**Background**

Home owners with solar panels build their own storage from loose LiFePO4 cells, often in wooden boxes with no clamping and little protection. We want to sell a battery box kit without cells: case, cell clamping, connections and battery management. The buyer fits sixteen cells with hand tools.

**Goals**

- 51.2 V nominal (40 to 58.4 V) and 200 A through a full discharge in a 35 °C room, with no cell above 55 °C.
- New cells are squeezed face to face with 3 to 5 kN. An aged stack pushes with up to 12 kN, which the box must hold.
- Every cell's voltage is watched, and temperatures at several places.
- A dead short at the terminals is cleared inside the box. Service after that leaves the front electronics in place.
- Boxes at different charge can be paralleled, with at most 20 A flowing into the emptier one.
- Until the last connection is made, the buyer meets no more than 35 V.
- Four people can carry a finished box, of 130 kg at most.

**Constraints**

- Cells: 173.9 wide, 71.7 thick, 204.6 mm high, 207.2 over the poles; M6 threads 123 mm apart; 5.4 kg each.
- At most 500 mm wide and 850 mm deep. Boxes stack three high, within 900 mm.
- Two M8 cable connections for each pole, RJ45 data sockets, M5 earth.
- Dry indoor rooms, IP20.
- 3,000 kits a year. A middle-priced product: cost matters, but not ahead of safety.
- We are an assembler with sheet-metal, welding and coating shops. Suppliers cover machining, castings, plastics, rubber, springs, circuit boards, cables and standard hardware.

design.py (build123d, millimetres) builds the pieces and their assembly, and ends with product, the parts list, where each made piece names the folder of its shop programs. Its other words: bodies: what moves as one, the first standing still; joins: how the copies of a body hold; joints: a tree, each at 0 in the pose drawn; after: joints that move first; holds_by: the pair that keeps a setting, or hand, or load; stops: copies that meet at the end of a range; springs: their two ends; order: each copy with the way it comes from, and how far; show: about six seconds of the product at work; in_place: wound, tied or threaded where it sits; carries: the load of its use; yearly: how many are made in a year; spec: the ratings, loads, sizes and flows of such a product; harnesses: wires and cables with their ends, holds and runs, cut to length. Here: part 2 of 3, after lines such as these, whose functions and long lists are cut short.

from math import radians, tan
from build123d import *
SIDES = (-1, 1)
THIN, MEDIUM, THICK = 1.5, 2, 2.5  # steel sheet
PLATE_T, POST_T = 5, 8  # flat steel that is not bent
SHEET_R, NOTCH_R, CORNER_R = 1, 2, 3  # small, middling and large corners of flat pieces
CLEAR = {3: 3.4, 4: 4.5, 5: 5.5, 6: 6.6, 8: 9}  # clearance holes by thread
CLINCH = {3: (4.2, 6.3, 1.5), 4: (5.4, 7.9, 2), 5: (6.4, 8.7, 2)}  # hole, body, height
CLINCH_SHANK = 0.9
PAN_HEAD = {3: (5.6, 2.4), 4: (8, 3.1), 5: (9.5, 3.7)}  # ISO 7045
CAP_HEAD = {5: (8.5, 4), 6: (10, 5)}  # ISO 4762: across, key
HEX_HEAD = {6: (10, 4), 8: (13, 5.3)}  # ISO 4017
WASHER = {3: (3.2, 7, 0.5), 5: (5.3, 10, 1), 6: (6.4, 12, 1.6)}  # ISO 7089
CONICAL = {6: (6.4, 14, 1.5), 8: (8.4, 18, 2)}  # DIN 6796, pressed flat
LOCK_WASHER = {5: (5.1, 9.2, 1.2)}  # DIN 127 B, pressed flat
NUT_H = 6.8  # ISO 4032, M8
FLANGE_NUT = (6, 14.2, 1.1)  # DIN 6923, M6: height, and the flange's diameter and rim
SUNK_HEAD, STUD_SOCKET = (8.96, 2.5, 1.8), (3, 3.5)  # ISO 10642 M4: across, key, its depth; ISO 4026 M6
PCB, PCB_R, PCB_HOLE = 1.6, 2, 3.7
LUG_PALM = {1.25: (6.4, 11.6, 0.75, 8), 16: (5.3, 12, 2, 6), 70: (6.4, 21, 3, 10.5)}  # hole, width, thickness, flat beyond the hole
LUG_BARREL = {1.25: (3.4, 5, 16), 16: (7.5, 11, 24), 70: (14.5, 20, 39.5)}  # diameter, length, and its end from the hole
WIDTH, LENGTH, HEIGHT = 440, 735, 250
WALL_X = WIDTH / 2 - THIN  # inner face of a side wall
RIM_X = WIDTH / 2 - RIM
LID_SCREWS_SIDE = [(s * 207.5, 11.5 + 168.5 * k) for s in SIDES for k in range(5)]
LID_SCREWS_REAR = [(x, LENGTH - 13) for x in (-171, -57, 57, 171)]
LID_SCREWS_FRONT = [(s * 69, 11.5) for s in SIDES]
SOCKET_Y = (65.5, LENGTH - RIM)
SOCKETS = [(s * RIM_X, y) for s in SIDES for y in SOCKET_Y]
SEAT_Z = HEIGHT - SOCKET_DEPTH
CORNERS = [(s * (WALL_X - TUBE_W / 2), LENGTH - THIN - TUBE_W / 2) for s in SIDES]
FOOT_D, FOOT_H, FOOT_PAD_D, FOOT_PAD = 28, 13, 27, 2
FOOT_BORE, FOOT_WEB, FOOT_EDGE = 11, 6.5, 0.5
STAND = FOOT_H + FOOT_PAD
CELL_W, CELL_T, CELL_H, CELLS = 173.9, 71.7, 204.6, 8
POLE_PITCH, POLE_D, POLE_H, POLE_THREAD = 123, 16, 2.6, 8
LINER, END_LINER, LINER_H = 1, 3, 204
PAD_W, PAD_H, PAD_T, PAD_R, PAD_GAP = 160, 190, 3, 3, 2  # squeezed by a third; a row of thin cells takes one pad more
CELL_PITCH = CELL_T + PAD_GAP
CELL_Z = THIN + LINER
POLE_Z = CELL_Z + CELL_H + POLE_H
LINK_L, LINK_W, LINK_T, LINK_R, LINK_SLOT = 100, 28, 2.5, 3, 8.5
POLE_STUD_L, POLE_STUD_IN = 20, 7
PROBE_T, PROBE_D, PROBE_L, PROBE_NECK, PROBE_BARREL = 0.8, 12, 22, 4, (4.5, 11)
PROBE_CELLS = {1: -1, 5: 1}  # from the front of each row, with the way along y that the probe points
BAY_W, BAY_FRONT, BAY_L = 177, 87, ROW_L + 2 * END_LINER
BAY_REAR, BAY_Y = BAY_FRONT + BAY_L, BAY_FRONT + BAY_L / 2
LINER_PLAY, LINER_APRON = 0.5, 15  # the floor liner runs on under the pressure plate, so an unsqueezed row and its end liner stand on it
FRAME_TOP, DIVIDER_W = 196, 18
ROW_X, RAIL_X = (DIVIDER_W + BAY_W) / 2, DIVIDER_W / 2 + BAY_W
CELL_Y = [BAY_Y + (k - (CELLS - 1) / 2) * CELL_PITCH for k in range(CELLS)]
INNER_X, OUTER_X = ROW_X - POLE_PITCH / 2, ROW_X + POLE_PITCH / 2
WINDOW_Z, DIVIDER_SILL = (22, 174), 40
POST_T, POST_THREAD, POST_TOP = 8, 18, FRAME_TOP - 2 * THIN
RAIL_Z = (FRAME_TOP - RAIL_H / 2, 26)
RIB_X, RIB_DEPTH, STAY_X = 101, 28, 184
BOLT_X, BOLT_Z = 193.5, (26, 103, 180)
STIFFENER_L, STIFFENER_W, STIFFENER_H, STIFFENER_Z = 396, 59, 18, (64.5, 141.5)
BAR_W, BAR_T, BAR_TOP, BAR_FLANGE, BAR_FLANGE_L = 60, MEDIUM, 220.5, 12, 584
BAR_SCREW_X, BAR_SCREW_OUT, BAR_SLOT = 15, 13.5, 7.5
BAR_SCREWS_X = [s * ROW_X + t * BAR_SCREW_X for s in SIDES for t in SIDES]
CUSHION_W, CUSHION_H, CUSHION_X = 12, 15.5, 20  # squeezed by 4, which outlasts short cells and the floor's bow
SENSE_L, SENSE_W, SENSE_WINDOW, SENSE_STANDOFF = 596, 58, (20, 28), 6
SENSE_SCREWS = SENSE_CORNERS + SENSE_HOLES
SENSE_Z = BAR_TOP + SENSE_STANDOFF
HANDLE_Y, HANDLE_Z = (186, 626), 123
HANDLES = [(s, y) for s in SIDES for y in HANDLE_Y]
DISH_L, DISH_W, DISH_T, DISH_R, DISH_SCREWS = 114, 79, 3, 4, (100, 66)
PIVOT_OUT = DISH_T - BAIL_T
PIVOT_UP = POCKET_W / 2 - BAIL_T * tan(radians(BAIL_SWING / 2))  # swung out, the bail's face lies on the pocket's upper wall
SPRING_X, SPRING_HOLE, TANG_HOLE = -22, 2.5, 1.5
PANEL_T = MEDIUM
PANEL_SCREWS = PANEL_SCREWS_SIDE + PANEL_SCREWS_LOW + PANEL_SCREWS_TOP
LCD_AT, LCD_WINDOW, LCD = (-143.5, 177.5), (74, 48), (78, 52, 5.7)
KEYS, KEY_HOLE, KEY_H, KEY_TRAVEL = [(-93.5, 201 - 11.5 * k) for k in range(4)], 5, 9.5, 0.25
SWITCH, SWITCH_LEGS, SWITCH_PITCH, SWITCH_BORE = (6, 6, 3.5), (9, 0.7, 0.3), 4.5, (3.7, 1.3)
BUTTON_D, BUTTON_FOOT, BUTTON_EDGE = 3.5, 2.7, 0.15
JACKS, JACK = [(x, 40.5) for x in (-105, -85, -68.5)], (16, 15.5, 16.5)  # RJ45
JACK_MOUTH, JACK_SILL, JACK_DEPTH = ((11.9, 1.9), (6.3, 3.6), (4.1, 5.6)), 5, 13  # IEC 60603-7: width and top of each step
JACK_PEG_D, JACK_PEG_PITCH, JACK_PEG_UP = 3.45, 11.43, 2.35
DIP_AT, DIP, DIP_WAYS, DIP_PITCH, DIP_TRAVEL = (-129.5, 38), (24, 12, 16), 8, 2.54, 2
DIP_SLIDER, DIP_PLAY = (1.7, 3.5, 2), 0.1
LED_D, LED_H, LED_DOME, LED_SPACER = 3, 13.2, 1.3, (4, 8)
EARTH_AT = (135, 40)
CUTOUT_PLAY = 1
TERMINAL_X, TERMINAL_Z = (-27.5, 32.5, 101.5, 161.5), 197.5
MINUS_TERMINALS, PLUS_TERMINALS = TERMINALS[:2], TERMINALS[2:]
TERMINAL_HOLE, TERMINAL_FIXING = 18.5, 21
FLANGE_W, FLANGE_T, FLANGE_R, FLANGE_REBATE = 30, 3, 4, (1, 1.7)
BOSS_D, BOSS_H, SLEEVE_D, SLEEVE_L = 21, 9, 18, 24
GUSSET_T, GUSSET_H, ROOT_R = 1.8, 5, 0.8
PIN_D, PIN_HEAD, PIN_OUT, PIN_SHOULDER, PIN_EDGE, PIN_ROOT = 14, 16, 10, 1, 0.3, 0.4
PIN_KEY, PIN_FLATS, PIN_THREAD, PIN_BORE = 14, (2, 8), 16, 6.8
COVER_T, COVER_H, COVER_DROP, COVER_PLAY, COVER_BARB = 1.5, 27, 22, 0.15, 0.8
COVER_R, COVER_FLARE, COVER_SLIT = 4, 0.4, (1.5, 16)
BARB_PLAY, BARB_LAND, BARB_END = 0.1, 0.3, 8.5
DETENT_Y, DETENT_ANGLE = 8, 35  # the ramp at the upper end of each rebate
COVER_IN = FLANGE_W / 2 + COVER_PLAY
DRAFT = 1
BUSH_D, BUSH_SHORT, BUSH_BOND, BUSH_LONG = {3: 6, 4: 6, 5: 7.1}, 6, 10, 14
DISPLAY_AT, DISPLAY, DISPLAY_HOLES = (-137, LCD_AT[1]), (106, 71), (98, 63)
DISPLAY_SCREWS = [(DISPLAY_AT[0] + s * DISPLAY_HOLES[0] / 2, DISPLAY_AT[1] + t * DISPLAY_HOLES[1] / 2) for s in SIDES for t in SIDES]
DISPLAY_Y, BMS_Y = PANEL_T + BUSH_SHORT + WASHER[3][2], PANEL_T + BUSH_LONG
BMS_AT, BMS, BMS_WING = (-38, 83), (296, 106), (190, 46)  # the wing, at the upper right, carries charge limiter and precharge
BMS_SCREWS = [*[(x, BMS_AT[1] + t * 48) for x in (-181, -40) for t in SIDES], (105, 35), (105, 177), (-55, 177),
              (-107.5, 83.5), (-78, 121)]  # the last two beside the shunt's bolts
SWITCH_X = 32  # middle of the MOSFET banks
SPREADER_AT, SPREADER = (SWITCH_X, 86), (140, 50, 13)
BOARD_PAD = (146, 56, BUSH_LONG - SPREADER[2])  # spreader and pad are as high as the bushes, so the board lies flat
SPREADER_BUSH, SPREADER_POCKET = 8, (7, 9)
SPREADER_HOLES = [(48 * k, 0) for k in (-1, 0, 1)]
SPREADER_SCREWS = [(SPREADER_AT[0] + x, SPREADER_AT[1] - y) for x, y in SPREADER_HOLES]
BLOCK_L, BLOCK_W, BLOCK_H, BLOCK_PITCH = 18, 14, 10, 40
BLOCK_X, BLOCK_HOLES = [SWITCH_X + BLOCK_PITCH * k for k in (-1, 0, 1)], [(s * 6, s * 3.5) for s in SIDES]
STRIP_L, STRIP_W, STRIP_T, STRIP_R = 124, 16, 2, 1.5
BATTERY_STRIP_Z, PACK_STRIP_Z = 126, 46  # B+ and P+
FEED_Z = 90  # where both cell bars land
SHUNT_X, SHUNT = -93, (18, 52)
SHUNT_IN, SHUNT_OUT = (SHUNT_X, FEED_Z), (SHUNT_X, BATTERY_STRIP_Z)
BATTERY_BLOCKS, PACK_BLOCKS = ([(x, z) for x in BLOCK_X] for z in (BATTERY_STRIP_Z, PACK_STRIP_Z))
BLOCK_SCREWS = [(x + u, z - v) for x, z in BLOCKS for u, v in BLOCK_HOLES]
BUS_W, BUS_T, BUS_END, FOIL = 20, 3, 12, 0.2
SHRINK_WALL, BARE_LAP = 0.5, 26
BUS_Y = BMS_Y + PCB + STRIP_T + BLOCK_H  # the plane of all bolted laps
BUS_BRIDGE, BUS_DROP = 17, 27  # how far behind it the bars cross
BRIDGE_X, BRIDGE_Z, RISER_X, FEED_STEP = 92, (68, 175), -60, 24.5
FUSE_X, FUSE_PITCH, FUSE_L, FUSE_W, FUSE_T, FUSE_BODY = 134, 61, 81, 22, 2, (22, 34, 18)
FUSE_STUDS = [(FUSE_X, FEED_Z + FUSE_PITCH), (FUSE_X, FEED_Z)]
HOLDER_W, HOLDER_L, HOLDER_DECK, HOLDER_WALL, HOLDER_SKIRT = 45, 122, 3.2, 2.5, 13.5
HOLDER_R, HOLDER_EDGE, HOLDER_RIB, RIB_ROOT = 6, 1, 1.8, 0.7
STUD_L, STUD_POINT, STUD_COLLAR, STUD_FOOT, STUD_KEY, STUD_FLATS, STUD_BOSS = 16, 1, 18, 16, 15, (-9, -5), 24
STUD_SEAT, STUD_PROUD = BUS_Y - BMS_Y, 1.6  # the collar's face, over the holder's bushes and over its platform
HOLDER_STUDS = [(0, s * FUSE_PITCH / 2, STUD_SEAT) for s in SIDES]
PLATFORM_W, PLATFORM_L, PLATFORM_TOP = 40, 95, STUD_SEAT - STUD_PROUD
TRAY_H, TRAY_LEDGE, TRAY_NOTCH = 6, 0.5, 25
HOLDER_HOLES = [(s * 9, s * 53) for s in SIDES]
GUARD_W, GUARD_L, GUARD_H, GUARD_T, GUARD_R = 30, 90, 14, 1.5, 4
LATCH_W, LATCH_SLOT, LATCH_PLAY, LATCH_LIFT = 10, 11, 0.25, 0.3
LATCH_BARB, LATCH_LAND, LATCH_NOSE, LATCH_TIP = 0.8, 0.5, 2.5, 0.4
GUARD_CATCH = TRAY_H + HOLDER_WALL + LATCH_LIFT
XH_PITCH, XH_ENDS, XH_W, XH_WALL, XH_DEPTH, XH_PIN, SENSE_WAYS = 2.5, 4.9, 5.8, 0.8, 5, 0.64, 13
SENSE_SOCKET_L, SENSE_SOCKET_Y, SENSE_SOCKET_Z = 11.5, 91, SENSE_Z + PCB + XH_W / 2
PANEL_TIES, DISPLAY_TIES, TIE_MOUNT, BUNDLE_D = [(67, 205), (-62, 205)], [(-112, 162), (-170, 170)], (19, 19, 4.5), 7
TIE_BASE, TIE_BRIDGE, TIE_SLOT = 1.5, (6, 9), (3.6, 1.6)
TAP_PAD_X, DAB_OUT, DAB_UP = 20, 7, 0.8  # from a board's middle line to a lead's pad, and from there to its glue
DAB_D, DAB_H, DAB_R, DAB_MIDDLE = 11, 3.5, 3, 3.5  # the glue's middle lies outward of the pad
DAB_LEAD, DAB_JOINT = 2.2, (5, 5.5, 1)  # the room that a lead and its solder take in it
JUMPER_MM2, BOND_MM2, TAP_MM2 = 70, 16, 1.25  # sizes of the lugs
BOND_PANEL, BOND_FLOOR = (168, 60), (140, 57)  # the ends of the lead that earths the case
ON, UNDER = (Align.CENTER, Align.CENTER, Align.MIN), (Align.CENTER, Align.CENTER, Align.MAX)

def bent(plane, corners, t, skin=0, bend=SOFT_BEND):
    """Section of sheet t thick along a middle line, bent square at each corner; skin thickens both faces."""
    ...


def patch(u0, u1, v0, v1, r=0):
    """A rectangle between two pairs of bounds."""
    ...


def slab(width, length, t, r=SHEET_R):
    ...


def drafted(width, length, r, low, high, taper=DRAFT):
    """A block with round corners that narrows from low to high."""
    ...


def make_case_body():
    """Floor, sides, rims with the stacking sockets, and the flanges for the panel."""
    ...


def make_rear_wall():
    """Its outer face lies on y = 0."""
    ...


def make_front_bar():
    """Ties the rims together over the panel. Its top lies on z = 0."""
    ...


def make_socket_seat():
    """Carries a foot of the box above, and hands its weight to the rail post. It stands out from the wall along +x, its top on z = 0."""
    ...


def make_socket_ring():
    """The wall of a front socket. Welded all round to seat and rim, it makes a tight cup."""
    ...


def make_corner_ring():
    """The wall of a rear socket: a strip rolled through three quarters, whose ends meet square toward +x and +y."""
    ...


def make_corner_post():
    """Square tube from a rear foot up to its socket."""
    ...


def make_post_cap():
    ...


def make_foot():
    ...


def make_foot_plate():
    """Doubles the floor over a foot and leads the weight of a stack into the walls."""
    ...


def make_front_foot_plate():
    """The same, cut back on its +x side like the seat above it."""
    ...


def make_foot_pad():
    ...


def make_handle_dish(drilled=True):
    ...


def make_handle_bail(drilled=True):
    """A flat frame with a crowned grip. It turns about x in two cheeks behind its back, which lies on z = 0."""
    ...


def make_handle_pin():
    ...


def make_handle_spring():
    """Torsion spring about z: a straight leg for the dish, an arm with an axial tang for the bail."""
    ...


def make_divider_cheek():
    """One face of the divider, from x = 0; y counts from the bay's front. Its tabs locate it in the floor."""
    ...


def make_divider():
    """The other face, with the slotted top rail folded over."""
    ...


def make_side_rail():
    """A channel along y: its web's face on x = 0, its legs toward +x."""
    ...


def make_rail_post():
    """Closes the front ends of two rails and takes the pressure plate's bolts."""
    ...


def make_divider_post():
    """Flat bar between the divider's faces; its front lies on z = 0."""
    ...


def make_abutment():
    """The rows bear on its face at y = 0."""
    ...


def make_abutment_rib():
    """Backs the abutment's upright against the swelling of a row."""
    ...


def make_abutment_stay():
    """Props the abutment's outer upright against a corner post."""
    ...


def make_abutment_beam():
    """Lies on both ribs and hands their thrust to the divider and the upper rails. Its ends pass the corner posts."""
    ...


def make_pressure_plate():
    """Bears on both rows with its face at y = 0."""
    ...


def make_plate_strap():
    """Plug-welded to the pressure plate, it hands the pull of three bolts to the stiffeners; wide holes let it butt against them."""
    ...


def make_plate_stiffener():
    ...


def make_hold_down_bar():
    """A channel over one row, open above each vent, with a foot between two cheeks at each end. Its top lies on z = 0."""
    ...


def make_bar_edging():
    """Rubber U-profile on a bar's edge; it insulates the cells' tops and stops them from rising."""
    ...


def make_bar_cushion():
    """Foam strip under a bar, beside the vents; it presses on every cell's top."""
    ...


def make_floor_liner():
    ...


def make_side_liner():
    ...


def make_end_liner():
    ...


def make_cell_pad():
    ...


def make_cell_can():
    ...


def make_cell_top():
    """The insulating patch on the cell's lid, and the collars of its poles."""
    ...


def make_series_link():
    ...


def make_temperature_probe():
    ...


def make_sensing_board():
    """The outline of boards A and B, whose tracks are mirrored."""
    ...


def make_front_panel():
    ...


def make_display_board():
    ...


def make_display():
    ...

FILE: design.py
def make_switch_body():
    """Tactile switch 6 x 6."""
    with BuildPart() as body:
        Box(*SWITCH, align=ON)
        with GridLocations(0, SWITCH_PITCH, 1, 2):
            Box(*SWITCH_LEGS, align=ON)
        with Locations((0, 0, SWITCH[2])):
            Hole(SWITCH_BORE[0] / 2, SWITCH_BORE[1])
    return body.part


def make_switch_button(height):
    with BuildPart() as button:
        with Locations((0, 0, height)):
            Cylinder(BUTTON_D / 2, height - BUTTON_FOOT, align=UNDER)
        chamfer(button.faces().sort_by(Axis.Z)[-1].edges(), BUTTON_EDGE)
    return button.part


def make_data_jack():
    """Shielded top-entry RJ45 jack, latch up."""
    with BuildPart() as jack:
        Box(*JACK, align=ON)
        with BuildSketch(Plane.XY.offset(JACK[2])):
            for width, top in JACK_MOUTH:
                add(patch(-width / 2, width / 2, -JACK_SILL, top))
        extrude(amount=-JACK_DEPTH, mode=Mode.SUBTRACT)
    return jack.part


def make_address_switch():
    with BuildPart() as switch:
        Box(*DIP, align=ON)
        with Locations((0, 0, DIP[2])), GridLocations(DIP_PITCH, 0, DIP_WAYS, 1):
            Box(DIP_SLIDER[0] + DIP_PLAY, DIP_SLIDER[1] + DIP_TRAVEL, DIP_SLIDER[2], mode=Mode.SUBTRACT)
    return switch.part


def make_address_slider():
    with BuildPart() as slider:
        Box(*DIP_SLIDER)
    return slider.part


def make_indicator():
    """3 mm LED on its spacer."""
    with BuildPart() as lamp:
        Cylinder(LED_SPACER[0] / 2, LED_SPACER[1], align=ON)
        Cylinder(LED_D / 2, LED_H, align=ON)
        fillet(lamp.edges().sort_by(Axis.Z)[-1], LED_DOME)
    return lamp.part


def make_terminal_pin():
    """Tapped at both ends (stud M8); a sunk hexagon keys it in the moulding against turning and pulling."""
    low, high = PIN_FLATS
    with BuildPart() as pin:
        with Locations((0, 0, PIN_OUT)):
            Cylinder(PIN_HEAD / 2, PIN_OUT - PIN_SHOULDER, align=UNDER)
            Cylinder(PIN_D / 2, PIN_OUT + BUS_Y, align=UNDER)
        inner, *_, outer = pin.edges().filter_by(GeomType.CIRCLE).sort_by(Axis.Z)
        chamfer([inner, outer], PIN_EDGE)
        fillet(pin.edges().filter_by(GeomType.CIRCLE).sort_by_distance((0, 0, PIN_SHOULDER))[0], PIN_ROOT)
        with Locations((0, 0, low)), PolarLocations((PIN_KEY + PIN_HEAD) / 2, 6):
            Box(PIN_HEAD, PIN_HEAD, high - low, align=ON, mode=Mode.SUBTRACT)
        Hole(PIN_BORE / 2)
        with Locations((0, 0, PIN_OUT), (0, 0, -BUS_Y)):
            Hole(8 / 2, PIN_THREAD)  # M8
    return pin.part


def make_terminal_body():
    x, (depth, rebate) = FLANGE_W / 2, FLANGE_REBATE
    with BuildPart() as body:
        with BuildSketch():
            RectangleRounded(FLANGE_W, FLANGE_W, FLANGE_R)
        extrude(amount=FLANGE_T)
        with BuildSketch():  # the cover's barbs catch in two rebates, and must climb their ramps to slide out
            Polygon((x, -x), (x, DETENT_Y + depth / tan(radians(DETENT_ANGLE))), (x - depth, DETENT_Y), (x - depth, -x), align=None)
            mirror(about=Plane.YZ)
        extrude(amount=rebate, mode=Mode.SUBTRACT)
        for d, height in ((BOSS_D, BOSS_H), (SLEEVE_D, -SLEEVE_L)):
            with BuildSketch():
                Circle(d / 2)
            extrude(amount=height, taper=DRAFT)
        fillet(body.edges().filter_by(GeomType.CIRCLE).filter_by_position(Axis.Z, FLANGE_T - 0.1, FLANGE_T + 0.1).sort_by(SortBy.LENGTH)[-1], ROOT_R)
        for plane in (Plane.XZ, Plane.YZ):  # gussets take the cable's pull
            with BuildSketch(plane), Locations((0, FLANGE_T)):
                Trapezoid(FLANGE_W - 1, GUSSET_H, 45, align=(Align.CENTER, Align.MIN))
            extrude(amount=GUSSET_T / 2, both=True)
        flanks = [f for axis in (Axis.X, Axis.Y) for f in body.faces().filter_by(axis) if f.center().Z > FLANGE_T]
        draft(flanks, Plane.XY.offset(FLANGE_T), DRAFT)
        with GridLocations(TERMINAL_FIXING, TERMINAL_FIXING, 2, 2):
            Hole(CLEAR[3] / 2)
        Hole(PIN_D / 2)
        add(make_terminal_pin(), mode=Mode.SUBTRACT)
    return body.part


def cover_form(wall, low):
    """The terminal cover's outside, or with no wall its room, from z = low; it flares toward the cable."""
    with BuildPart() as form:
        for y, flare in ((COVER_IN + wall, 0), (-COVER_DROP, COVER_FLARE)):
            x = COVER_IN + wall + flare
            with BuildSketch(Plane.XZ.offset(-y)):
                add(patch(-x, x, low + flare, COVER_H - COVER_T + wall + flare))
        loft(ruled=True)
        roof = form.faces().sort_by(Axis.Z)[-1]
        fillet(roof.edges().sort_by(Axis.Y)[1:], COVER_R - COVER_T + wall)
    return form.part


def cover_slits():
    """Two slits in the cover's upper wall, and the run-outs from there to the barbs' ends."""
    (width, height), top = COVER_SLIT, COVER_IN + COVER_T
    with BuildPart() as slits:
        for x, z, depth in ((COVER_IN, height, COVER_T), (COVER_IN + COVER_FLARE / 2, FLANGE_REBATE[1], top - BARB_END)):
            with BuildSketch(Plane.XZ.offset(-top)):
                for s in SIDES:
                    add(patch(s * x, s * (COVER_IN - width), 0, z))
            extrude(amount=depth)
    return slits.part


def make_terminal_cover():
    """Snaps over a terminal's flange, and is pushed off upward over a detent; two slits let its cheeks spring."""
    rim, catch = BARB_PLAY, FLANGE_REBATE[1] - BARB_PLAY
    with BuildPart() as cover:
        for y, flare in ((BARB_END, 0), (-COVER_DROP, COVER_FLARE)):  # barbs
            x, low, high = COVER_IN + flare, rim + flare, catch - flare
            with BuildSketch(Plane.XZ.offset(-y)):
                Polygon((x, low), (x + COVER_T / 3, high), (x - COVER_BARB, high), (x - COVER_BARB, high - BARB_LAND), align=None)
        loft(ruled=True)
        mirror(about=Plane.YZ)
        with BuildPart():
            add(cover_form(COVER_T, rim))
            add(cover_form(0, 0), mode=Mode.SUBTRACT)
        add(cover_slits(), mode=Mode.SUBTRACT)
    return cover.part


# ---- Power bars, all: x across, y up, their laps on z = 0 and their metal behind it


def flat_run(corners, skin):
    """A length of power bar in the plane of the laps, along a middle line of square turns."""
    h = BUS_W / 2 + skin
    with BuildPart() as run:
        with BuildSketch(Plane.XY.offset(skin)) as outline:
            for (u0, v0), (u1, v1) in zip(corners, corners[1:]):
                add(patch(min(u0, u1) - h, max(u0, u1) + h, min(v0, v1) - h, max(v0, v1) + h))
            fillet(outline.vertices(), BUS_T)
        extrude(amount=-BUS_T - 2 * skin)
    return run.part


def past(bolt):
    """Where a bar's middle line ends to the right of an M8 bolt."""
    return bolt[0] + BUS_END - BUS_W / 2, bolt[1]


def make_fuse_bar(skin=0):
    """From the fuse to B+ of the management board."""
    stud = FUSE_STUDS[0]
    with BuildPart() as bar:
        add(flat_run([BATTERY_BLOCKS[0], (BRIDGE_X, BATTERY_STRIP_Z), (BRIDGE_X, stud[1]), past(stud)], skin))
        with Locations(*BATTERY_BLOCKS):
            Hole(CLEAR[6] / 2, BUS_T)
        with Locations(stud):
            Hole(CLEAR[8] / 2, BUS_T)
    return bar.part


def make_negative_output_bar(skin=0):
    """From the shunt to both P- terminals."""
    with BuildPart() as bar:
        add(flat_run([SHUNT_OUT, (RISER_X, BATTERY_STRIP_Z), (RISER_X, TERMINAL_Z), past(MINUS_TERMINALS[-1])], skin))
        with Locations(SHUNT_OUT):
            Hole(CLEAR[6] / 2, BUS_T)
        with Locations(*MINUS_TERMINALS):
            Hole(CLEAR[8] / 2, BUS_T)
    return bar.part


def make_positive_output_bar(skin=0):
    """From P+ of the management board, over the fuse bar, to both P+ terminals."""
    lap, over, (low, high) = -BUS_T / 2, -BUS_T / 2 - BUS_BRIDGE, BRIDGE_Z
    with BuildPart() as bar:
        bridge = [(PACK_STRIP_Z, lap), (low, lap), (low, over), (high, over), (high, lap), (TERMINAL_Z, lap)]
        extrude(bent(Plane.YZ.offset(BRIDGE_X), bridge, BUS_T, skin), BUS_W / 2 + skin, both=True)
        add(flat_run([PACK_BLOCKS[0], (BRIDGE_X, PACK_STRIP_Z)], skin))
        add(flat_run([(BRIDGE_X, TERMINAL_Z), past(PLUS_TERMINALS[-1])], skin))
        with Locations(*PACK_BLOCKS):
            Hole(CLEAR[6] / 2, BUS_T)
        with Locations(*PLUS_TERMINALS):
            Hole(CLEAR[8] / 2, BUS_T)
    return bar.part


def end_pole(side):
    """The face of a row's front pole."""
    return side * INNER_X, POLE_Z, BUS_Y - CELL_Y[0]


def cell_bar(side, lap, thread, skin):
    """From the front pole of a row, over the pressure plate, down and across to a lap behind the panel.

    Its foils are welded solid only at the two laps, so that it follows the cell."""
    m, (x, _, pole) = BUS_T / 2, end_pole(side)
    drop, step = -BUS_DROP - m, lap[0] - side * FEED_STEP
    down = [(POLE_Z + m, pole - BUS_END), (POLE_Z + m, drop), (FEED_Z, drop)]
    across = [(x - side * (BUS_W / 2 + skin), drop), (step, drop), (step, -m), (lap[0] + side * BUS_END, -m)]
    with BuildPart() as bar:
        for plane, line in ((Plane.YZ.offset(x), down), (Plane.XZ.offset(-FEED_Z), across)):
            extrude(bent(plane, line, BUS_T, skin), BUS_W / 2 + skin, both=True)
        with Locations(lap):
            Hole(CLEAR[thread] / 2, BUS_T)
        with BuildSketch(Plane.XZ.offset(-POLE_Z)), Locations((x, pole)):
            SlotOverall(LINK_SLOT, CLEAR[6], rotation=90)
        extrude(amount=-BUS_T, mode=Mode.SUBTRACT)
    return bar.part


def make_negative_cell_bar(skin=0):
    return cell_bar(-1, SHUNT_IN, 6, skin)


def make_positive_cell_bar(skin=0):
    return cell_bar(1, FUSE_STUDS[1], 8, skin)


def shrunk_on(bar, *laps):
    """Heat-shrink tube on a bar. Each lap stays bare from its first bolt to its last."""
    with BuildPart() as tube:
        add(bar(SHRINK_WALL))
        for lap in laps:
            first, last = Vector(lap[0]), Vector(lap[-1])
            with Locations((first + last) / 2):
                Box((last - first).length + BARE_LAP, BARE_LAP, BARE_LAP, mode=Mode.SUBTRACT)
        add(bar(), mode=Mode.SUBTRACT)
    return tube.part


def make_fuse_bar_sleeve():
    return shrunk_on(make_fuse_bar, BATTERY_BLOCKS, FUSE_STUDS[:1])


def make_negative_output_sleeve():
    return shrunk_on(make_negative_output_bar, [SHUNT_OUT], MINUS_TERMINALS)


def make_positive_output_sleeve():
    return shrunk_on(make_positive_output_bar, PACK_BLOCKS, [(BRIDGE_X, TERMINAL_Z), *PLUS_TERMINALS])


def make_negative_cell_sleeve():
    return shrunk_on(make_negative_cell_bar, [SHUNT_IN], [end_pole(-1)])


def make_positive_cell_sleeve():
    return shrunk_on(make_positive_cell_bar, FUSE_STUDS[1:], [end_pole(1)])


# ---- Behind the panel, all: x across, y down, z toward the cells


def make_bms_board():
    right, top = BMS[0] / 2, -BMS[1] / 2
    with BuildPart() as board:
        with BuildSketch() as outline:
            Rectangle(*BMS)
            add(patch(right - BMS_WING[0], right, top - BMS_WING[1], top))
            fillet(outline.vertices(), PCB_R)
        extrude(amount=PCB)
        with Locations(*[(x - BMS_AT[0], BMS_AT[1] - z) for x, z in BLOCK_SCREWS]):
            Hole(CLEAR[3] / 2)
        with Locations(*[(x - BMS_AT[0], BMS_AT[1] - z) for x, z in BMS_SCREWS + SPREADER_SCREWS]):
            Hole(PCB_HOLE / 2)
        with Locations(*[(x - BMS_AT[0], BMS_AT[1] - z - JACK_PEG_UP) for x, z in JACKS]), GridLocations(JACK_PEG_PITCH, 0, 2, 1):
            Hole(JACK_PEG_D / 2)
    return board.part


def make_heat_spreader():
    """Leads the heat of the MOSFETs into the panel, on which it lies with paste. Three screws clamp board, pad and spreader to bushes in its pockets."""
    bore, depth = SPREADER_POCKET
    with BuildPart() as spreader:
        Box(*SPREADER, align=ON)
        with Locations(*[Location(place, (180, 0, 0)) for place in SPREADER_HOLES]):
            CounterBoreHole(CLEAR[3] / 2, bore / 2, depth)
    return spreader.part


def make_board_pad():
    """Insulates the live copper from the spreader that is screwed against it."""
    with BuildPart() as pad:
        add(slab(*BOARD_PAD))
        with Locations(*SPREADER_HOLES):
            Hole(CLEAR[3] / 2)
    return pad.part


def block_base(plate, places):
    """A conductor with holes for the screws of the blocks that stand on it."""
    with BuildPart() as base:
        add(plate)
        with Locations(*places), Locations(*BLOCK_HOLES):
            Hole(CLEAR[3] / 2)
    return base.part


def make_bus_strip():
    return block_base(slab(STRIP_L, STRIP_W, STRIP_T, STRIP_R), [(x - SWITCH_X, 0) for x in BLOCK_X])


def make_shunt():
    return block_base(slab(*SHUNT, STRIP_T), [(0, s * (BATTERY_STRIP_Z - FEED_Z) / 2) for s in SIDES])


def make_power_block():
    """Solder carries the current; two screws through board and strip locate the block and take its bolt's torque."""
    with BuildPart() as block:
        Box(BLOCK_L, BLOCK_W, BLOCK_H, align=UNDER)
        Hole(6 / 2)  # M6
        with Locations(*BLOCK_HOLES):
            Hole(3 / 2)  # M3
    return block.part


def make_fuse_stud():
    """Bar and fuse are clamped on its collar, whose face lies on z = 0, so the plastic bears none of the nut's pull.

    A sunk hexagon keys it in the moulding against turning and pulling."""
    low, high = STUD_FLATS
    with BuildPart() as stud:
        Cylinder(STUD_COLLAR / 2, STUD_FOOT, align=UNDER)
        Cylinder(8 / 2, STUD_L, align=ON)  # M8
        fillet(stud.edges().filter_by(GeomType.CIRCLE).sort_by_distance((0, 0, 0))[0], PIN_ROOT)
        chamfer(stud.edges().sort_by(Axis.Z)[-1], STUD_POINT)
        with Locations((0, 0, low)), PolarLocations((STUD_KEY + STUD_COLLAR) / 2, 6):
            Box(STUD_COLLAR, STUD_COLLAR, high - low, align=ON, mode=Mode.SUBTRACT)
    return stud.part


def holder_form(hollow):
    """The fuse holder's base and the platform on it, or the room under both."""
    wall = HOLDER_WALL * hollow
    with BuildPart() as form:
        for width, length, top in ((HOLDER_W, HOLDER_L, 0 if hollow else HOLDER_DECK), (PLATFORM_W, PLATFORM_L, PLATFORM_TOP - wall)):
            add(drafted(width - 2 * wall, length - 2 * wall, HOLDER_R - wall, -HOLDER_SKIRT, top))
            fillet(form.edges().group_by(Axis.Z)[-1], ROOT_R if hollow else HOLDER_EDGE)
        step = form.faces().filter_by(Plane.XY).sort_by(Axis.Z)[1]
        fillet(step.inner_wires()[0].edges(), RIB_ROOT)
    return form.part


def holder_bosses():
    """A boss round each stud, tied to the platform's sides by a rib; they rise from z = 0, upside down."""
    depth = PLATFORM_TOP - STUD_SEAT + STUD_FOOT
    with BuildPart() as bosses:
        with BuildSketch(Plane.XY.offset(-ROOT_R)):
            with GridLocations(0, FUSE_PITCH, 1, 2):
                Rectangle(PLATFORM_W - HOLDER_WALL, HOLDER_RIB)
        extrude(amount=PLATFORM_TOP - HOLDER_WALL - ROOT_R, taper=DRAFT)
        with BuildSketch(Plane.XY.offset(-ROOT_R)), GridLocations(0, FUSE_PITCH, 1, 2):
            Circle(STUD_BOSS / 2)
        extrude(amount=depth + ROOT_R, taper=DRAFT)
        fillet(bosses.edges().group_by(Axis.Z)[-1], HOLDER_EDGE)
    return bosses.part


def make_fuse_holder(pockets=True):
    """Strip holder 61, moulded round two studs: a hollow base, whose ends lie on z = 0, and a platform with a low wall for the cover."""
    x = GUARD_W / 2 + LATCH_PLAY
    with BuildPart() as holder:
        add(holder_form(False))
        add(holder_form(True), mode=Mode.SUBTRACT)
        with Locations((0, 0, PLATFORM_TOP - HOLDER_WALL)):
            add(holder_bosses(), rotation=(180, 0, 0))
        with BuildSketch(Plane.XY.offset(PLATFORM_TOP)):  # the wall is open for both bars and both latches
            RectangleRounded(GUARD_W + 2 * TRAY_LEDGE, GUARD_L + 2 * TRAY_LEDGE, GUARD_R + TRAY_LEDGE)
            RectangleRounded(GUARD_W + 2 * (TRAY_LEDGE - HOLDER_WALL), GUARD_L + 2 * (TRAY_LEDGE - HOLDER_WALL), NOTCH_R, mode=Mode.SUBTRACT)
            Rectangle(HOLDER_W, LATCH_SLOT + 2 * TRAY_LEDGE, mode=Mode.SUBTRACT)
            with Locations((-GUARD_W / 2, 0)), GridLocations(0, FUSE_PITCH, 1, 2):
                Rectangle(GUARD_W, TRAY_NOTCH, mode=Mode.SUBTRACT)
        extrude(amount=TRAY_H, taper=DRAFT)
        with BuildSketch(Plane.XY.offset(PLATFORM_TOP)):  # a window for the fuse's body, notched for the latches
            RectangleRounded(FUSE_BODY[0] + 2 * CUTOUT_PLAY, FUSE_BODY[1] + 2 * CUTOUT_PLAY, SHEET_R)
            Rectangle(2 * x, LATCH_SLOT)
        extrude(amount=-HOLDER_WALL, mode=Mode.SUBTRACT)
        with Locations(*HOLDER_HOLES):
            Hole(CLEAR[4] / 2)
        if pockets:
            with Locations(*HOLDER_STUDS):
                add(make_fuse_stud(), mode=Mode.SUBTRACT)
    return holder.part


def make_fuse():
    with BuildPart() as fuse:
        add(slab(FUSE_W, FUSE_L, FUSE_T, CORNER_R))
        with Locations((0, 0, FUSE_T / 2)):
            Box(*FUSE_BODY)
        with GridLocations(0, FUSE_PITCH, 1, 2):
            Hole(CLEAR[8] / 2)
    return fuse.part


def guard_form(inset):
    """The fuse cover's outside, or inset by its wall its room."""
    with BuildPart() as form:
        add(drafted(GUARD_W - 2 * inset, GUARD_L - 2 * inset, GUARD_R - inset, 0, GUARD_H - inset))
        fillet(form.edges().group_by(Axis.Z)[-1], 1.5 * GUARD_T - inset)
    return form.part


def make_fuse_cover():
    """A lid on the holder's wall, with its rim on z = 0. It is shallow enough to come off the studs and up past the pressure plate.

    Two latches snap through the platform, and let go when they are pinched."""
    x, catch = GUARD_W / 2, -GUARD_CATCH
    lean, tip = -catch * tan(radians(DRAFT)), catch - LATCH_NOSE
    with BuildPart() as cover:
        with BuildSketch(Plane.XZ):
            Polygon((x, 0), (x - GUARD_T, 0), (x - GUARD_T + 2 * lean, tip), (x - LATCH_TIP, tip),
                    (x + LATCH_BARB - lean, catch - LATCH_LAND), (x + LATCH_BARB, catch), (x + lean, catch), align=None)
        extrude(amount=LATCH_W / 2, both=True)
        mirror(about=Plane.YZ)
        add(guard_form(0))
        add(guard_form(GUARD_T), mode=Mode.SUBTRACT)
    return cover.part


# ---- Standard parts


def make_pan_screw(d, length):
    across, height = PAN_HEAD[d]
    with BuildPart() as screw:
        Cylinder(across / 2, height, align=ON)
        fillet(screw.edges().sort_by(Axis.Z)[-1], height / 2)
        Cylinder(d / 2, length, align=UNDER)
        with Locations((0, 0, height)), PolarLocations(0, 2, angular_range=180):
            Box(d, d / 4, height / 2, align=UNDER, mode=Mode.SUBTRACT)
    return screw.part


def socket_screw(profile, flats, depth):
    """Turned from a half profile that starts on the axis at the top, with a hexagon socket there."""
    with BuildPart() as screw:
        with BuildSketch(Plane.XZ):
            Polygon(*reversed(profile), align=None)
        revolve()
        with BuildSketch(Plane.XY.offset(profile[0][1])):
            RegularPolygon(flats / 2, 6, major_radius=False)
        extrude(amount=-depth, mode=Mode.SUBTRACT)
    return screw.part


def make_cap_screw(d, length):
    """ISO 4762."""
    r, key = CAP_HEAD[d][0] / 2, CAP_HEAD[d][1]
    return socket_screw([(0, d), (r - 0.1 * d, d), (r, 0.9 * d), (r, 0), (d / 2, 0), (d / 2, -length), (0, -length)], key, 0.55 * d)


def make_sunk_screw(length):
    """ISO 10642 M4."""
    r, head = 4 / 2, SUNK_HEAD[0] / 2
    return socket_screw([(0, 0), (head, 0), (r, r - head), (r, -length), (0, -length)], *SUNK_HEAD[1:])


def make_pole_stud():
    """ISO 4026 M6."""
    return socket_screw([(0, 0), (6 / 2, 0), (6 / 2, -POLE_STUD_L), (0, -POLE_STUD_L)], *STUD_SOCKET)


def make_hex_bolt(d, length):
    flats, height = HEX_HEAD[d]
    with BuildPart() as bolt:
        with BuildSketch():
            RegularPolygon(flats / 2, 6, major_radius=False)
        extrude(amount=height)
        Cylinder(d / 2, length, align=UNDER)
    return bolt.part


def make_fuse_nut():
    with BuildPart() as nut:
        with BuildSketch():
            RegularPolygon(HEX_HEAD[8][0] / 2, 6, major_radius=False)
        extrude(amount=NUT_H)
        Hole(8 / 2)
    return nut.part


def make_pole_nut():
    height, flange, rim = FLANGE_NUT
    with BuildPart() as nut:
        with BuildSketch():
            RegularPolygon(HEX_HEAD[6][0] / 2, 6, major_radius=False)
        extrude(amount=height)
        Cylinder(flange / 2, rim, align=ON)
        with Locations((0, 0, rim)):
            Cone(flange / 2, flange / 2 - 2 * rim, rim, align=ON)
        Hole(6 / 2)
    return nut.part


def make_ring(bore, outside, height):
    with BuildPart() as ring:
        Cylinder(outside / 2, height, align=ON)
        Hole(bore / 2)
    return ring.part


def make_cable_lug(mm2):
    """A flat palm and a barrel, which the crimped strands fill. The wire leaves along +x."""
    (hole, width, t, flat), (outside, length, end) = LUG_PALM[mm2], LUG_BARREL[mm2]
    with BuildPart() as lug:
        with BuildSketch():
            Circle(width / 2)
            add(patch(0, flat, -width / 2, width / 2))
            Circle(hole / 2, mode=Mode.SUBTRACT)
        extrude(amount=t)
        with BuildSketch(Plane.YZ.offset(flat)):
            add(patch(-width / 2, width / 2, 0, t))
        with BuildSketch(Plane.YZ.offset(end - length)) as barrel, Locations((0, outside / 2)):
            Circle(outside / 2)
        loft()
        extrude(barrel.sketch, amount=length)
    return lug.part


def make_clinch_nut(d):
    shank, body, height = CLINCH[d]
    with BuildPart() as nut:
        Cylinder(body / 2, height, align=ON)
        Cylinder(shank / 2, CLINCH_SHANK, align=UNDER)
        Hole(d / 2)
    return nut.part


def make_sensing_socket():
    """Side-entry JST XH header, its mouth up."""
    length = (SENSE_WAYS - 1) * XH_PITCH + XH_ENDS
    with BuildPart() as header:
        Box(length, XH_W, SENSE_SOCKET_L, align=ON)
        with BuildSketch(Plane.XY.offset(SENSE_SOCKET_L)):
            Rectangle(length - 2 * XH_WALL, XH_W - 2 * XH_WALL)
            with GridLocations(XH_PITCH, 0, SENSE_WAYS, 1):
                Rectangle(XH_PIN, XH_PIN, mode=Mode.SUBTRACT)
        extrude(amount=-XH_DEPTH, mode=Mode.SUBTRACT)
    return header.part


def make_tie_mount():
    width, length, height = TIE_MOUNT
    with BuildPart() as mount:
        add(slab(width, length, TIE_BASE, NOTCH_R))
        Box(*TIE_BRIDGE, height, align=ON)
        with Locations((0, 0, TIE_BASE)):
            Box(TIE_SLOT[0], length, TIE_SLOT[1], align=ON, mode=Mode.SUBTRACT)
    return mount.part


def make_glue_dab():
    """Staking glue over a solder joint at the origin, whose lead leaves along x."""
    with BuildPart() as dab:
        with Locations((DAB_MIDDLE, 0)):
            Cylinder(DAB_D / 2, DAB_H, align=ON)
        fillet(dab.edges().sort_by(Axis.Z)[-1], DAB_R)
        with BuildSketch(Plane.YZ):
            SlotCenterToCenter(2 * DAB_UP, DAB_LEAD, rotation=90)
        extrude(amount=DAB_D, mode=Mode.SUBTRACT)
        with Locations((DAB_MIDDLE / 2, 0)):
            add(slab(*DAB_JOINT), mode=Mode.SUBTRACT)
    return dab.part


def make_weld_bush(d, length):
    """Tapped stud for capacitor-discharge welding, ISO 13918 IT."""
    with BuildPart() as bush:
        Cylinder(BUSH_D[d] / 2, length, align=ON)
        with Locations((0, 0, length)):
            Hole(d / 2, bush_thread(length))
    return bush.part


def bush_thread(length):
    return min(length - 1, 8)


# ---- Places

UP, DOWN, OUTWARD, INWARD = (0, 0, 0), (180, 0, 0), (90, 0, 0), (-90, 0, 0)  # the way a piece's z points


def point(x, y, z):
    return [x, y, z + STAND]


def at(x, y, z, turn=UP):
    return Location(tuple(point(x, y, z)), turn)


def facing(turn, y, places):
    """Places (x, height) in a plane parallel to the panel."""
    return [at(x, y, z, turn) for x, z in places]


def seen_from(place, *local):
    return list((place * Pos(*local)).position)


HANDLE_AT = [Plane(tuple(point(s * WIDTH / 2, y, HANDLE_Z)), x_dir=(0, s, 0), z_dir=(s, 0, 0)).location for s, y in HANDLES]
PIVOT_AT = [place * Pos(0, PIVOT_UP, PIVOT_OUT) for place in HANDLE_AT]
SPRING_AT = [place * Plane((SPRING_X, 0, 0), x_dir=(0, -1, 0), z_dir=(-1, 0, 0)).location for place in PIVOT_AT]
HANDLE_SCREW_AT = [place * Pos(s * DISH_SCREWS[0] / 2, t * DISH_SCREWS[1] / 2) for place in HANDLE_AT for s in SIDES for t in SIDES]

PLATE_BOLTS = [(x, z) for x in (-BOLT_X, 0, BOLT_X) for z in BOLT_Z]
BAR_SCREWS = [(x, y) for y in (BAY_FRONT - BAR_SCREW_OUT, BAY_REAR + BAR_SCREW_OUT) for x in BAR_SCREWS_X]
SENSE_FIXINGS = [(s * ROW_X + x, BAY_Y + y) for s in SIDES for x, y in SENSE_SCREWS]
TIE_AT = facing(INWARD, PANEL_T, PANEL_TIES) + [place * Rot(0, 0, -90) for place in facing(INWARD, DISPLAY_Y + PCB, DISPLAY_TIES)]
SLIDERS = [(DIP_AT[0] + (k - (DIP_WAYS - 1) / 2) * DIP_PITCH, DIP_AT[1] - DIP_TRAVEL / 2) for k in range(DIP_WAYS)]

# The string runs back along the left row from its negative end and forward along the right row.
# A cell's positive pole is the one toward its own +x, so every second cell is turned round.
CELL_AT = [at(s * ROW_X, y, CELL_Z, (0, 0, 0 if k % 2 else 180)) for s in SIDES for k, y in enumerate(CELL_Y)]
POLES = [(s * x, y) for s in SIDES for y in CELL_Y for x in (INNER_X, OUTER_X)]
LINKS = [(s * (INNER_X if k % 2 else OUTER_X), CELL_Y[k] + CELL_PITCH / 2) for s in SIDES for k in range(CELLS - 1)]
END_POLES = [(s * INNER_X, CELL_Y[0]) for s in SIDES]
JUMPER_POLES = [(s * INNER_X, CELL_Y[-1]) for s in SIDES]
PROBE_POLES = [(s * ROW_X - POLE_PITCH / 2, CELL_Y[k]) for s in SIDES for k in PROBE_CELLS]
PROBE_AT = [at(*pole, POLE_Z + LINK_T, (0, 0, 90 - 90 * way)) for pole, way in zip(PROBE_POLES, [*PROBE_CELLS.values()] * 2)]
JUMPER_AT = [at(*pole, POLE_Z, (0, 0, 90)) for pole in JUMPER_POLES]
BOND_AT = [at(BOND_PANEL[0], PANEL_T + BUSH_BOND, BOND_PANEL[1], (-90, 0, -90)), at(*BOND_FLOOR, THIN + BUSH_BOND)]  # on the bushes' faces


def tap_pole(side, n):
    """Each cell is tapped at its positive pole, and the lowest of a row at its negative pole too."""
    return side * (OUTER_X if n % 2 else INNER_X), CELL_Y[max(n - 1, 0) if side < 0 else min(n, CELLS - 1)]


TAP_POLES = [tap_pole(s, n) for s in SIDES for n in range(CELLS + 1)]


def clamped(pole):
    """Thickness of what lies on a pole, under its tap's lug."""
    if pole in END_POLES:
        return BUS_T
    if pole in JUMPER_POLES:
        return LUG_PALM[JUMPER_MM2][2]
    return LINK_T + PROBE_T * (pole in PROBE_POLES)


def washer_at(pole):
    return at(*pole, POLE_Z + clamped(pole) + LUG_PALM[TAP_MM2][2] * (pole in TAP_POLES))


def tap_at(pole):
    """A tap's lug points to the middle of its row."""
    return at(*pole, POLE_Z + clamped(pole), (0, 0, 0 if pole[0] in (-OUTER_X, INNER_X) else 180))


def tap_pad(side, n):
    """Where a tap's lead meets its board, from the board's middle."""
    return (side if n % 2 else -side) * TAP_PAD_X, tap_pole(side, n)[1] - BAY_Y


def probe_pad(cell):
    """Between two windows."""
    return 0, CELL_Y[cell] - BAY_Y + PROBE_CELLS[cell] * CELL_PITCH / 2


def dabs_at(side):
    """The taps' leads leave over the nearer edge, the probes' to the left."""
    pads = [tap_pad(side, n) for n in range(CELLS + 1)] + [probe_pad(k) for k in PROBE_CELLS]
    return [at(side * ROW_X + x, BAY_Y + y, SENSE_Z + PCB, (0, 0, 0 if x > 0 else 180)) for x, y in pads]


if __name__ == "__main__":
    clinch = {d: make_clinch_nut(d) for d in CLINCH}
    washer = {d: make_ring(*WASHER[d]) for d in WASHER}
    conical = {d: make_ring(*CONICAL[d]) for d in CONICAL}
    lock_washer = {d: make_ring(*LOCK_WASHER[d]) for d in LOCK_WASHER}
    screw_m3, screw_m3_long, screw_m4, screw_m5 = make_pan_screw(3, 6), make_pan_screw(3, 8), make_pan_screw(4, 10), make_pan_screw(5, 10)
    foot_screw, plate_bolt, bar_screw = make_cap_screw(6, 16), make_cap_screw(6, 25), make_cap_screw(5, 10)
    panel_screw, handle_screw = make_sunk_screw(10), make_sunk_screw(8)
    block_bolt, terminal_bolt, fuse_stud = make_hex_bolt(6, 12), make_hex_bolt(8, 16), make_fuse_stud()
    fuse_nut, bond_bush, bond_screw = make_fuse_nut(), make_weld_bush(5, BUSH_BOND), make_pan_screw(5, 8)
    jumper_lug, bond_lug, tap_lug = make_cable_lug(JUMPER_MM2), make_cable_lug(BOND_MM2), make_cable_lug(TAP_MM2)
    short_bush, long_bush, holder_bush = make_weld_bush(3, BUSH_SHORT), make_weld_bush(3, BUSH_LONG), make_weld_bush(4, BUSH_LONG)
    standoff, spreader_bush, spreader_screw = make_weld_bush(3, SENSE_STANDOFF), make_weld_bush(3, SPREADER_BUSH), make_pan_screw(3, 12)
    seat, foot, foot_plate, foot_pad = make_socket_seat(), make_foot(), make_foot_plate(), make_foot_pad()
    corner_post, post_cap, front_foot_plate = make_corner_post(), make_post_cap(), make_front_foot_plate()
    socket_ring, corner_ring = make_socket_ring(), make_corner_ring()
    dish, bail, handle_pin, spring = make_handle_dish(), make_handle_bail(), make_handle_pin(), make_handle_spring()
    rail, rail_post, rib, stay = make_side_rail(), make_rail_post(), make_abutment_rib(), make_abutment_stay()
    stiffener, strap = make_plate_stiffener(), make_plate_strap()
    floor_liner, side_liner, end_liner, cell_pad = make_floor_liner(), make_side_liner(), make_end_liner(), make_cell_pad()
    can, cell_top, link = make_cell_can(), make_cell_top(), make_series_link()
    pole_stud, pole_nut, probe = make_pole_stud(), make_pole_nut(), make_temperature_probe()
    hold_down, edging, cushion, sensing = make_hold_down_bar(), make_bar_edging(), make_bar_cushion(), make_sensing_board()
    switch, key, jack, slider, lamp = make_switch_body(), make_switch_button(KEY_H), make_data_jack(), make_address_slider(), make_indicator()
    terminal, pin, terminal_cover, block, strip = make_terminal_body(), make_terminal_pin(), make_terminal_cover(), make_power_block(), make_bus_strip()
    sensing_socket, tie_mount, glue_dab = make_sensing_socket(), make_tie_mount(), make_glue_dab()

    assembly = Compound(children=[
        at(0, 0, 0) * make_case_body(),  # Case body-1
        at(0, LENGTH, 0) * make_rear_wall(),  # Rear wall-1
        at(0, 0, HEIGHT) * make_front_bar(),  # Front bar-1
        *[at(s * WALL_X, SOCKET_Y[0], SEAT_Z, (0, 0, 90 + s * 90)) * seat for s in SIDES],  # Socket seat
        *[at(x, y, THIN + POST_T) * corner_post for x, y in CORNERS],  # Corner post
        *[at(x, y, SEAT_Z - THICK) * post_cap for x, y in CORNERS],  # Post cap
        *[at(s * RIM_X, SOCKET_Y[0], SEAT_Z) * socket_ring for s in SIDES],  # Socket ring
        *[at(s * RIM_X, SOCKET_Y[1], SEAT_Z, (0, 0, 45 - s * 45)) * corner_ring for s in SIDES],  # Corner ring
        *[at(x, y, HEIGHT - THIN, DOWN) * clinch[4] for x, y in LID_SCREWS_SIDE + LID_SCREWS_REAR + LID_SCREWS_FRONT],  # Rim nut
        *[place * clinch[4] for place in facing(INWARD, PANEL_T + THIN, PANEL_SCREWS)],  # Panel nut
        *[at(s * RIM_X, SOCKET_Y[1], THIN) * foot_plate for s in SIDES],  # Foot plate
        *[at(s * RIM_X, SOCKET_Y[0], THIN, (0, 0, 90 + s * 90)) * front_foot_plate for s in SIDES],  # Front foot plate
        *[at(x, y, 0) * foot for x, y in SOCKETS],  # Foot
        *[at(x, y, -FOOT_WEB, DOWN) * foot_screw for x, y in SOCKETS],  # Foot screw
        *[at(x, y, -FOOT_H) * foot_pad for x, y in SOCKETS],  # Foot pad
        *[place * dish for place in HANDLE_AT],  # Handle dish
        *[place * handle_pin for place in PIVOT_AT],  # Handle pin
        *[place * bail for place in PIVOT_AT],  # Handle bail
        *[place * spring for place in SPRING_AT],  # Handle spring
        *[place * Pos(0, 0, DISH_T) * handle_screw for place in HANDLE_SCREW_AT],  # Handle screw
        *[place * Location((0, 0, -THIN), DOWN) * clinch[4] for place in HANDLE_SCREW_AT],  # Handle nut
        at(-DIVIDER_W / 2, BAY_FRONT, 0) * make_divider(),  # Divider-1
        at(DIVIDER_W / 2 - THIN, BAY_FRONT, 0) * make_divider_cheek(),  # Divider cheek-1
        at(0, BAY_FRONT, 0, OUTWARD) * make_divider_post(),  # Divider post-1
        *[at(s * RAIL_X, BAY_Y + POST_T / 2, z, (0, 0, 90 - s * 90)) * rail for s in SIDES for z in RAIL_Z],  # Side rail
        *[at(s * RAIL_X, BAY_FRONT + POST_T / 2, BOLT_Z[1], (90, 90 - s * 90, 0)) * rail_post for s in SIDES],  # Rail post
        at(0, BAY_REAR, 0) * make_abutment(),  # Abutment-1
        *[at(s * RIB_X, BAY_REAR + THICK, 0) * rib for s in SIDES],  # Abutment rib
        *[at(s * STAY_X, BAY_REAR + THICK, 0) * stay for s in SIDES],  # Abutment stay
        at(0, BAY_REAR + THICK, WINDOW_Z[1]) * make_abutment_beam(),  # Abutment beam-1
        at(0, BAY_FRONT, 0) * make_pressure_plate(),  # Pressure plate-1
        *[at(0, BAY_FRONT - THICK, z) * stiffener for z in STIFFENER_Z],  # Plate stiffener
        *[at(0, BAY_FRONT - THICK, z, OUTWARD) * strap for z in BOLT_Z],  # Plate strap
        *[place * washer[6] for place in facing(OUTWARD, BAY_FRONT - THICK - PLATE_T, PLATE_BOLTS)],  # Plate washer
        *[place * plate_bolt for place in facing(OUTWARD, BAY_FRONT - THICK - PLATE_T - WASHER[6][2], PLATE_BOLTS)],  # Plate bolt
        *[at(s * ROW_X, BAY_Y - LINER_APRON / 2, THIN) * floor_liner for s in SIDES],  # Floor liner
        *[at(s * ROW_X + t * (BAY_W - LINER) / 2 - LINER / 2, BAY_Y, CELL_Z + LINER_H / 2, (0, 90, 0)) * side_liner for s in SIDES for t in SIDES],  # Side liner
        *[at(s * ROW_X, y, CELL_Z + LINER_H / 2, INWARD) * end_liner for y in (BAY_FRONT, BAY_REAR - END_LINER) for s in SIDES],  # End liner
        *[place * can for place in CELL_AT],  # Cell can
        *[place * cell_top for place in CELL_AT],  # Cell top
        *[at(s * ROW_X, y + (CELL_PITCH - PAD_T) / 2, CELL_Z + CELL_H / 2, INWARD) * cell_pad for s in SIDES for y in CELL_Y[:-1]],  # Cell pad
        *[at(x, y, POLE_Z) * link for x, y in LINKS],  # Series link
        *[at(x, y, POLE_Z + POLE_STUD_L - POLE_STUD_IN) * pole_stud for x, y in POLES],  # Pole stud
        *[washer_at(pole) * conical[6] for pole in POLES],  # Pole washer
        *[washer_at(pole) * Pos(0, 0, CONICAL[6][2]) * pole_nut for pole in POLES],  # Pole nut
        *[place * jumper_lug for place in JUMPER_AT],  # Jumper lug
        *[tap_at(pole) * tap_lug for pole in TAP_POLES],  # Tap lug
        *[place * probe for place in PROBE_AT],  # Temperature probe
        *[at(s * ROW_X, BAY_Y, BAR_TOP) * hold_down for s in SIDES],  # Hold down bar
        *[at(s * ROW_X + t * (BAR_W - BAR_T) / 2, BAY_Y, BAR_TOP - BAR_FLANGE) * edging for s in SIDES for t in SIDES],  # Bar edging
        *[at(s * ROW_X + t * CUSHION_X, BAY_Y, BAR_TOP - BAR_T) * cushion for s in SIDES for t in SIDES],  # Bar cushion
        *[at(x, y, FRAME_TOP - THICK, DOWN) * clinch[5] for x, y in BAR_SCREWS],  # Bar nut
        *[at(x, y, FRAME_TOP + BAR_T) * washer[5] for x, y in BAR_SCREWS],  # Bar washer
        *[at(x, y, FRAME_TOP + BAR_T + WASHER[5][2]) * bar_screw for x, y in BAR_SCREWS],  # Bar screw
        *[at(x, y, BAR_TOP) * standoff for x, y in SENSE_FIXINGS],  # Bar standoff
        at(-ROW_X, BAY_Y, SENSE_Z) * sensing,  # Sensing board A-1
        at(ROW_X, BAY_Y, SENSE_Z) * sensing,  # Sensing board B-1
        *[at(x, y, SENSE_Z + PCB) * screw_m3 for x, y in SENSE_FIXINGS],  # Sensing screw
        *[at(s * ROW_X, SENSE_SOCKET_Y + SENSE_SOCKET_L, SENSE_SOCKET_Z, OUTWARD) * sensing_socket for s in SIDES],  # Sensing socket
        *[place * glue_dab for s in SIDES for place in dabs_at(s)],  # Glue dab
        at(0, 0, 0, OUTWARD) * make_front_panel(),  # Front panel-1
        *[place * panel_screw for place in facing(OUTWARD, 0, PANEL_SCREWS)],  # Panel screw
        *[place * clinch[5] for place in facing(INWARD, PANEL_T, [EARTH_AT])],  # Earth nut
        *[place * washer[5] for place in facing(OUTWARD, 0, [EARTH_AT])],  # Earth washer
        *[place * lock_washer[5] for place in facing(OUTWARD, -WASHER[5][2], [EARTH_AT])],  # Earth lock washer
        *[place * screw_m5 for place in facing(OUTWARD, -WASHER[5][2] - LOCK_WASHER[5][2], [EARTH_AT])],  # Earth screw
        *[place * Pos(0, 0, -BUSH_BOND) * bond_bush for place in BOND_AT],  # Bond bush
        *[place * bond_lug for place in BOND_AT],  # Bond lug
        *[place * Pos(0, 0, LUG_PALM[BOND_MM2][2]) * lock_washer[5] for place in BOND_AT],  # Bond lock washer
        *[place * Pos(0, 0, LUG_PALM[BOND_MM2][2] + LOCK_WASHER[5][2]) * bond_screw for place in BOND_AT],  # Bond screw
        *[place * short_bush for place in facing(INWARD, PANEL_T, DISPLAY_SCREWS)],  # Display bush
        *[place * washer[3] for place in facing(OUTWARD, DISPLAY_Y, DISPLAY_SCREWS)],  # Display washer
        *[place * make_display_board() for place in facing(OUTWARD, DISPLAY_Y + PCB, [DISPLAY_AT])],  # Display board
        *[place * make_display() for place in facing(OUTWARD, DISPLAY_Y, [LCD_AT])],  # Display
        *[place * switch for place in facing(OUTWARD, DISPLAY_Y, KEYS)],  # Key switch
        *[place * key for place in facing(OUTWARD, DISPLAY_Y, KEYS)],  # Key button
        *[place * screw_m3 for place in facing(INWARD, DISPLAY_Y + PCB, DISPLAY_SCREWS)],  # Display screw
        *[place * long_bush for place in facing(INWARD, PANEL_T, BMS_SCREWS)],  # BMS bush
        *[place * make_bms_board() for place in facing(INWARD, BMS_Y, [BMS_AT])],  # BMS board
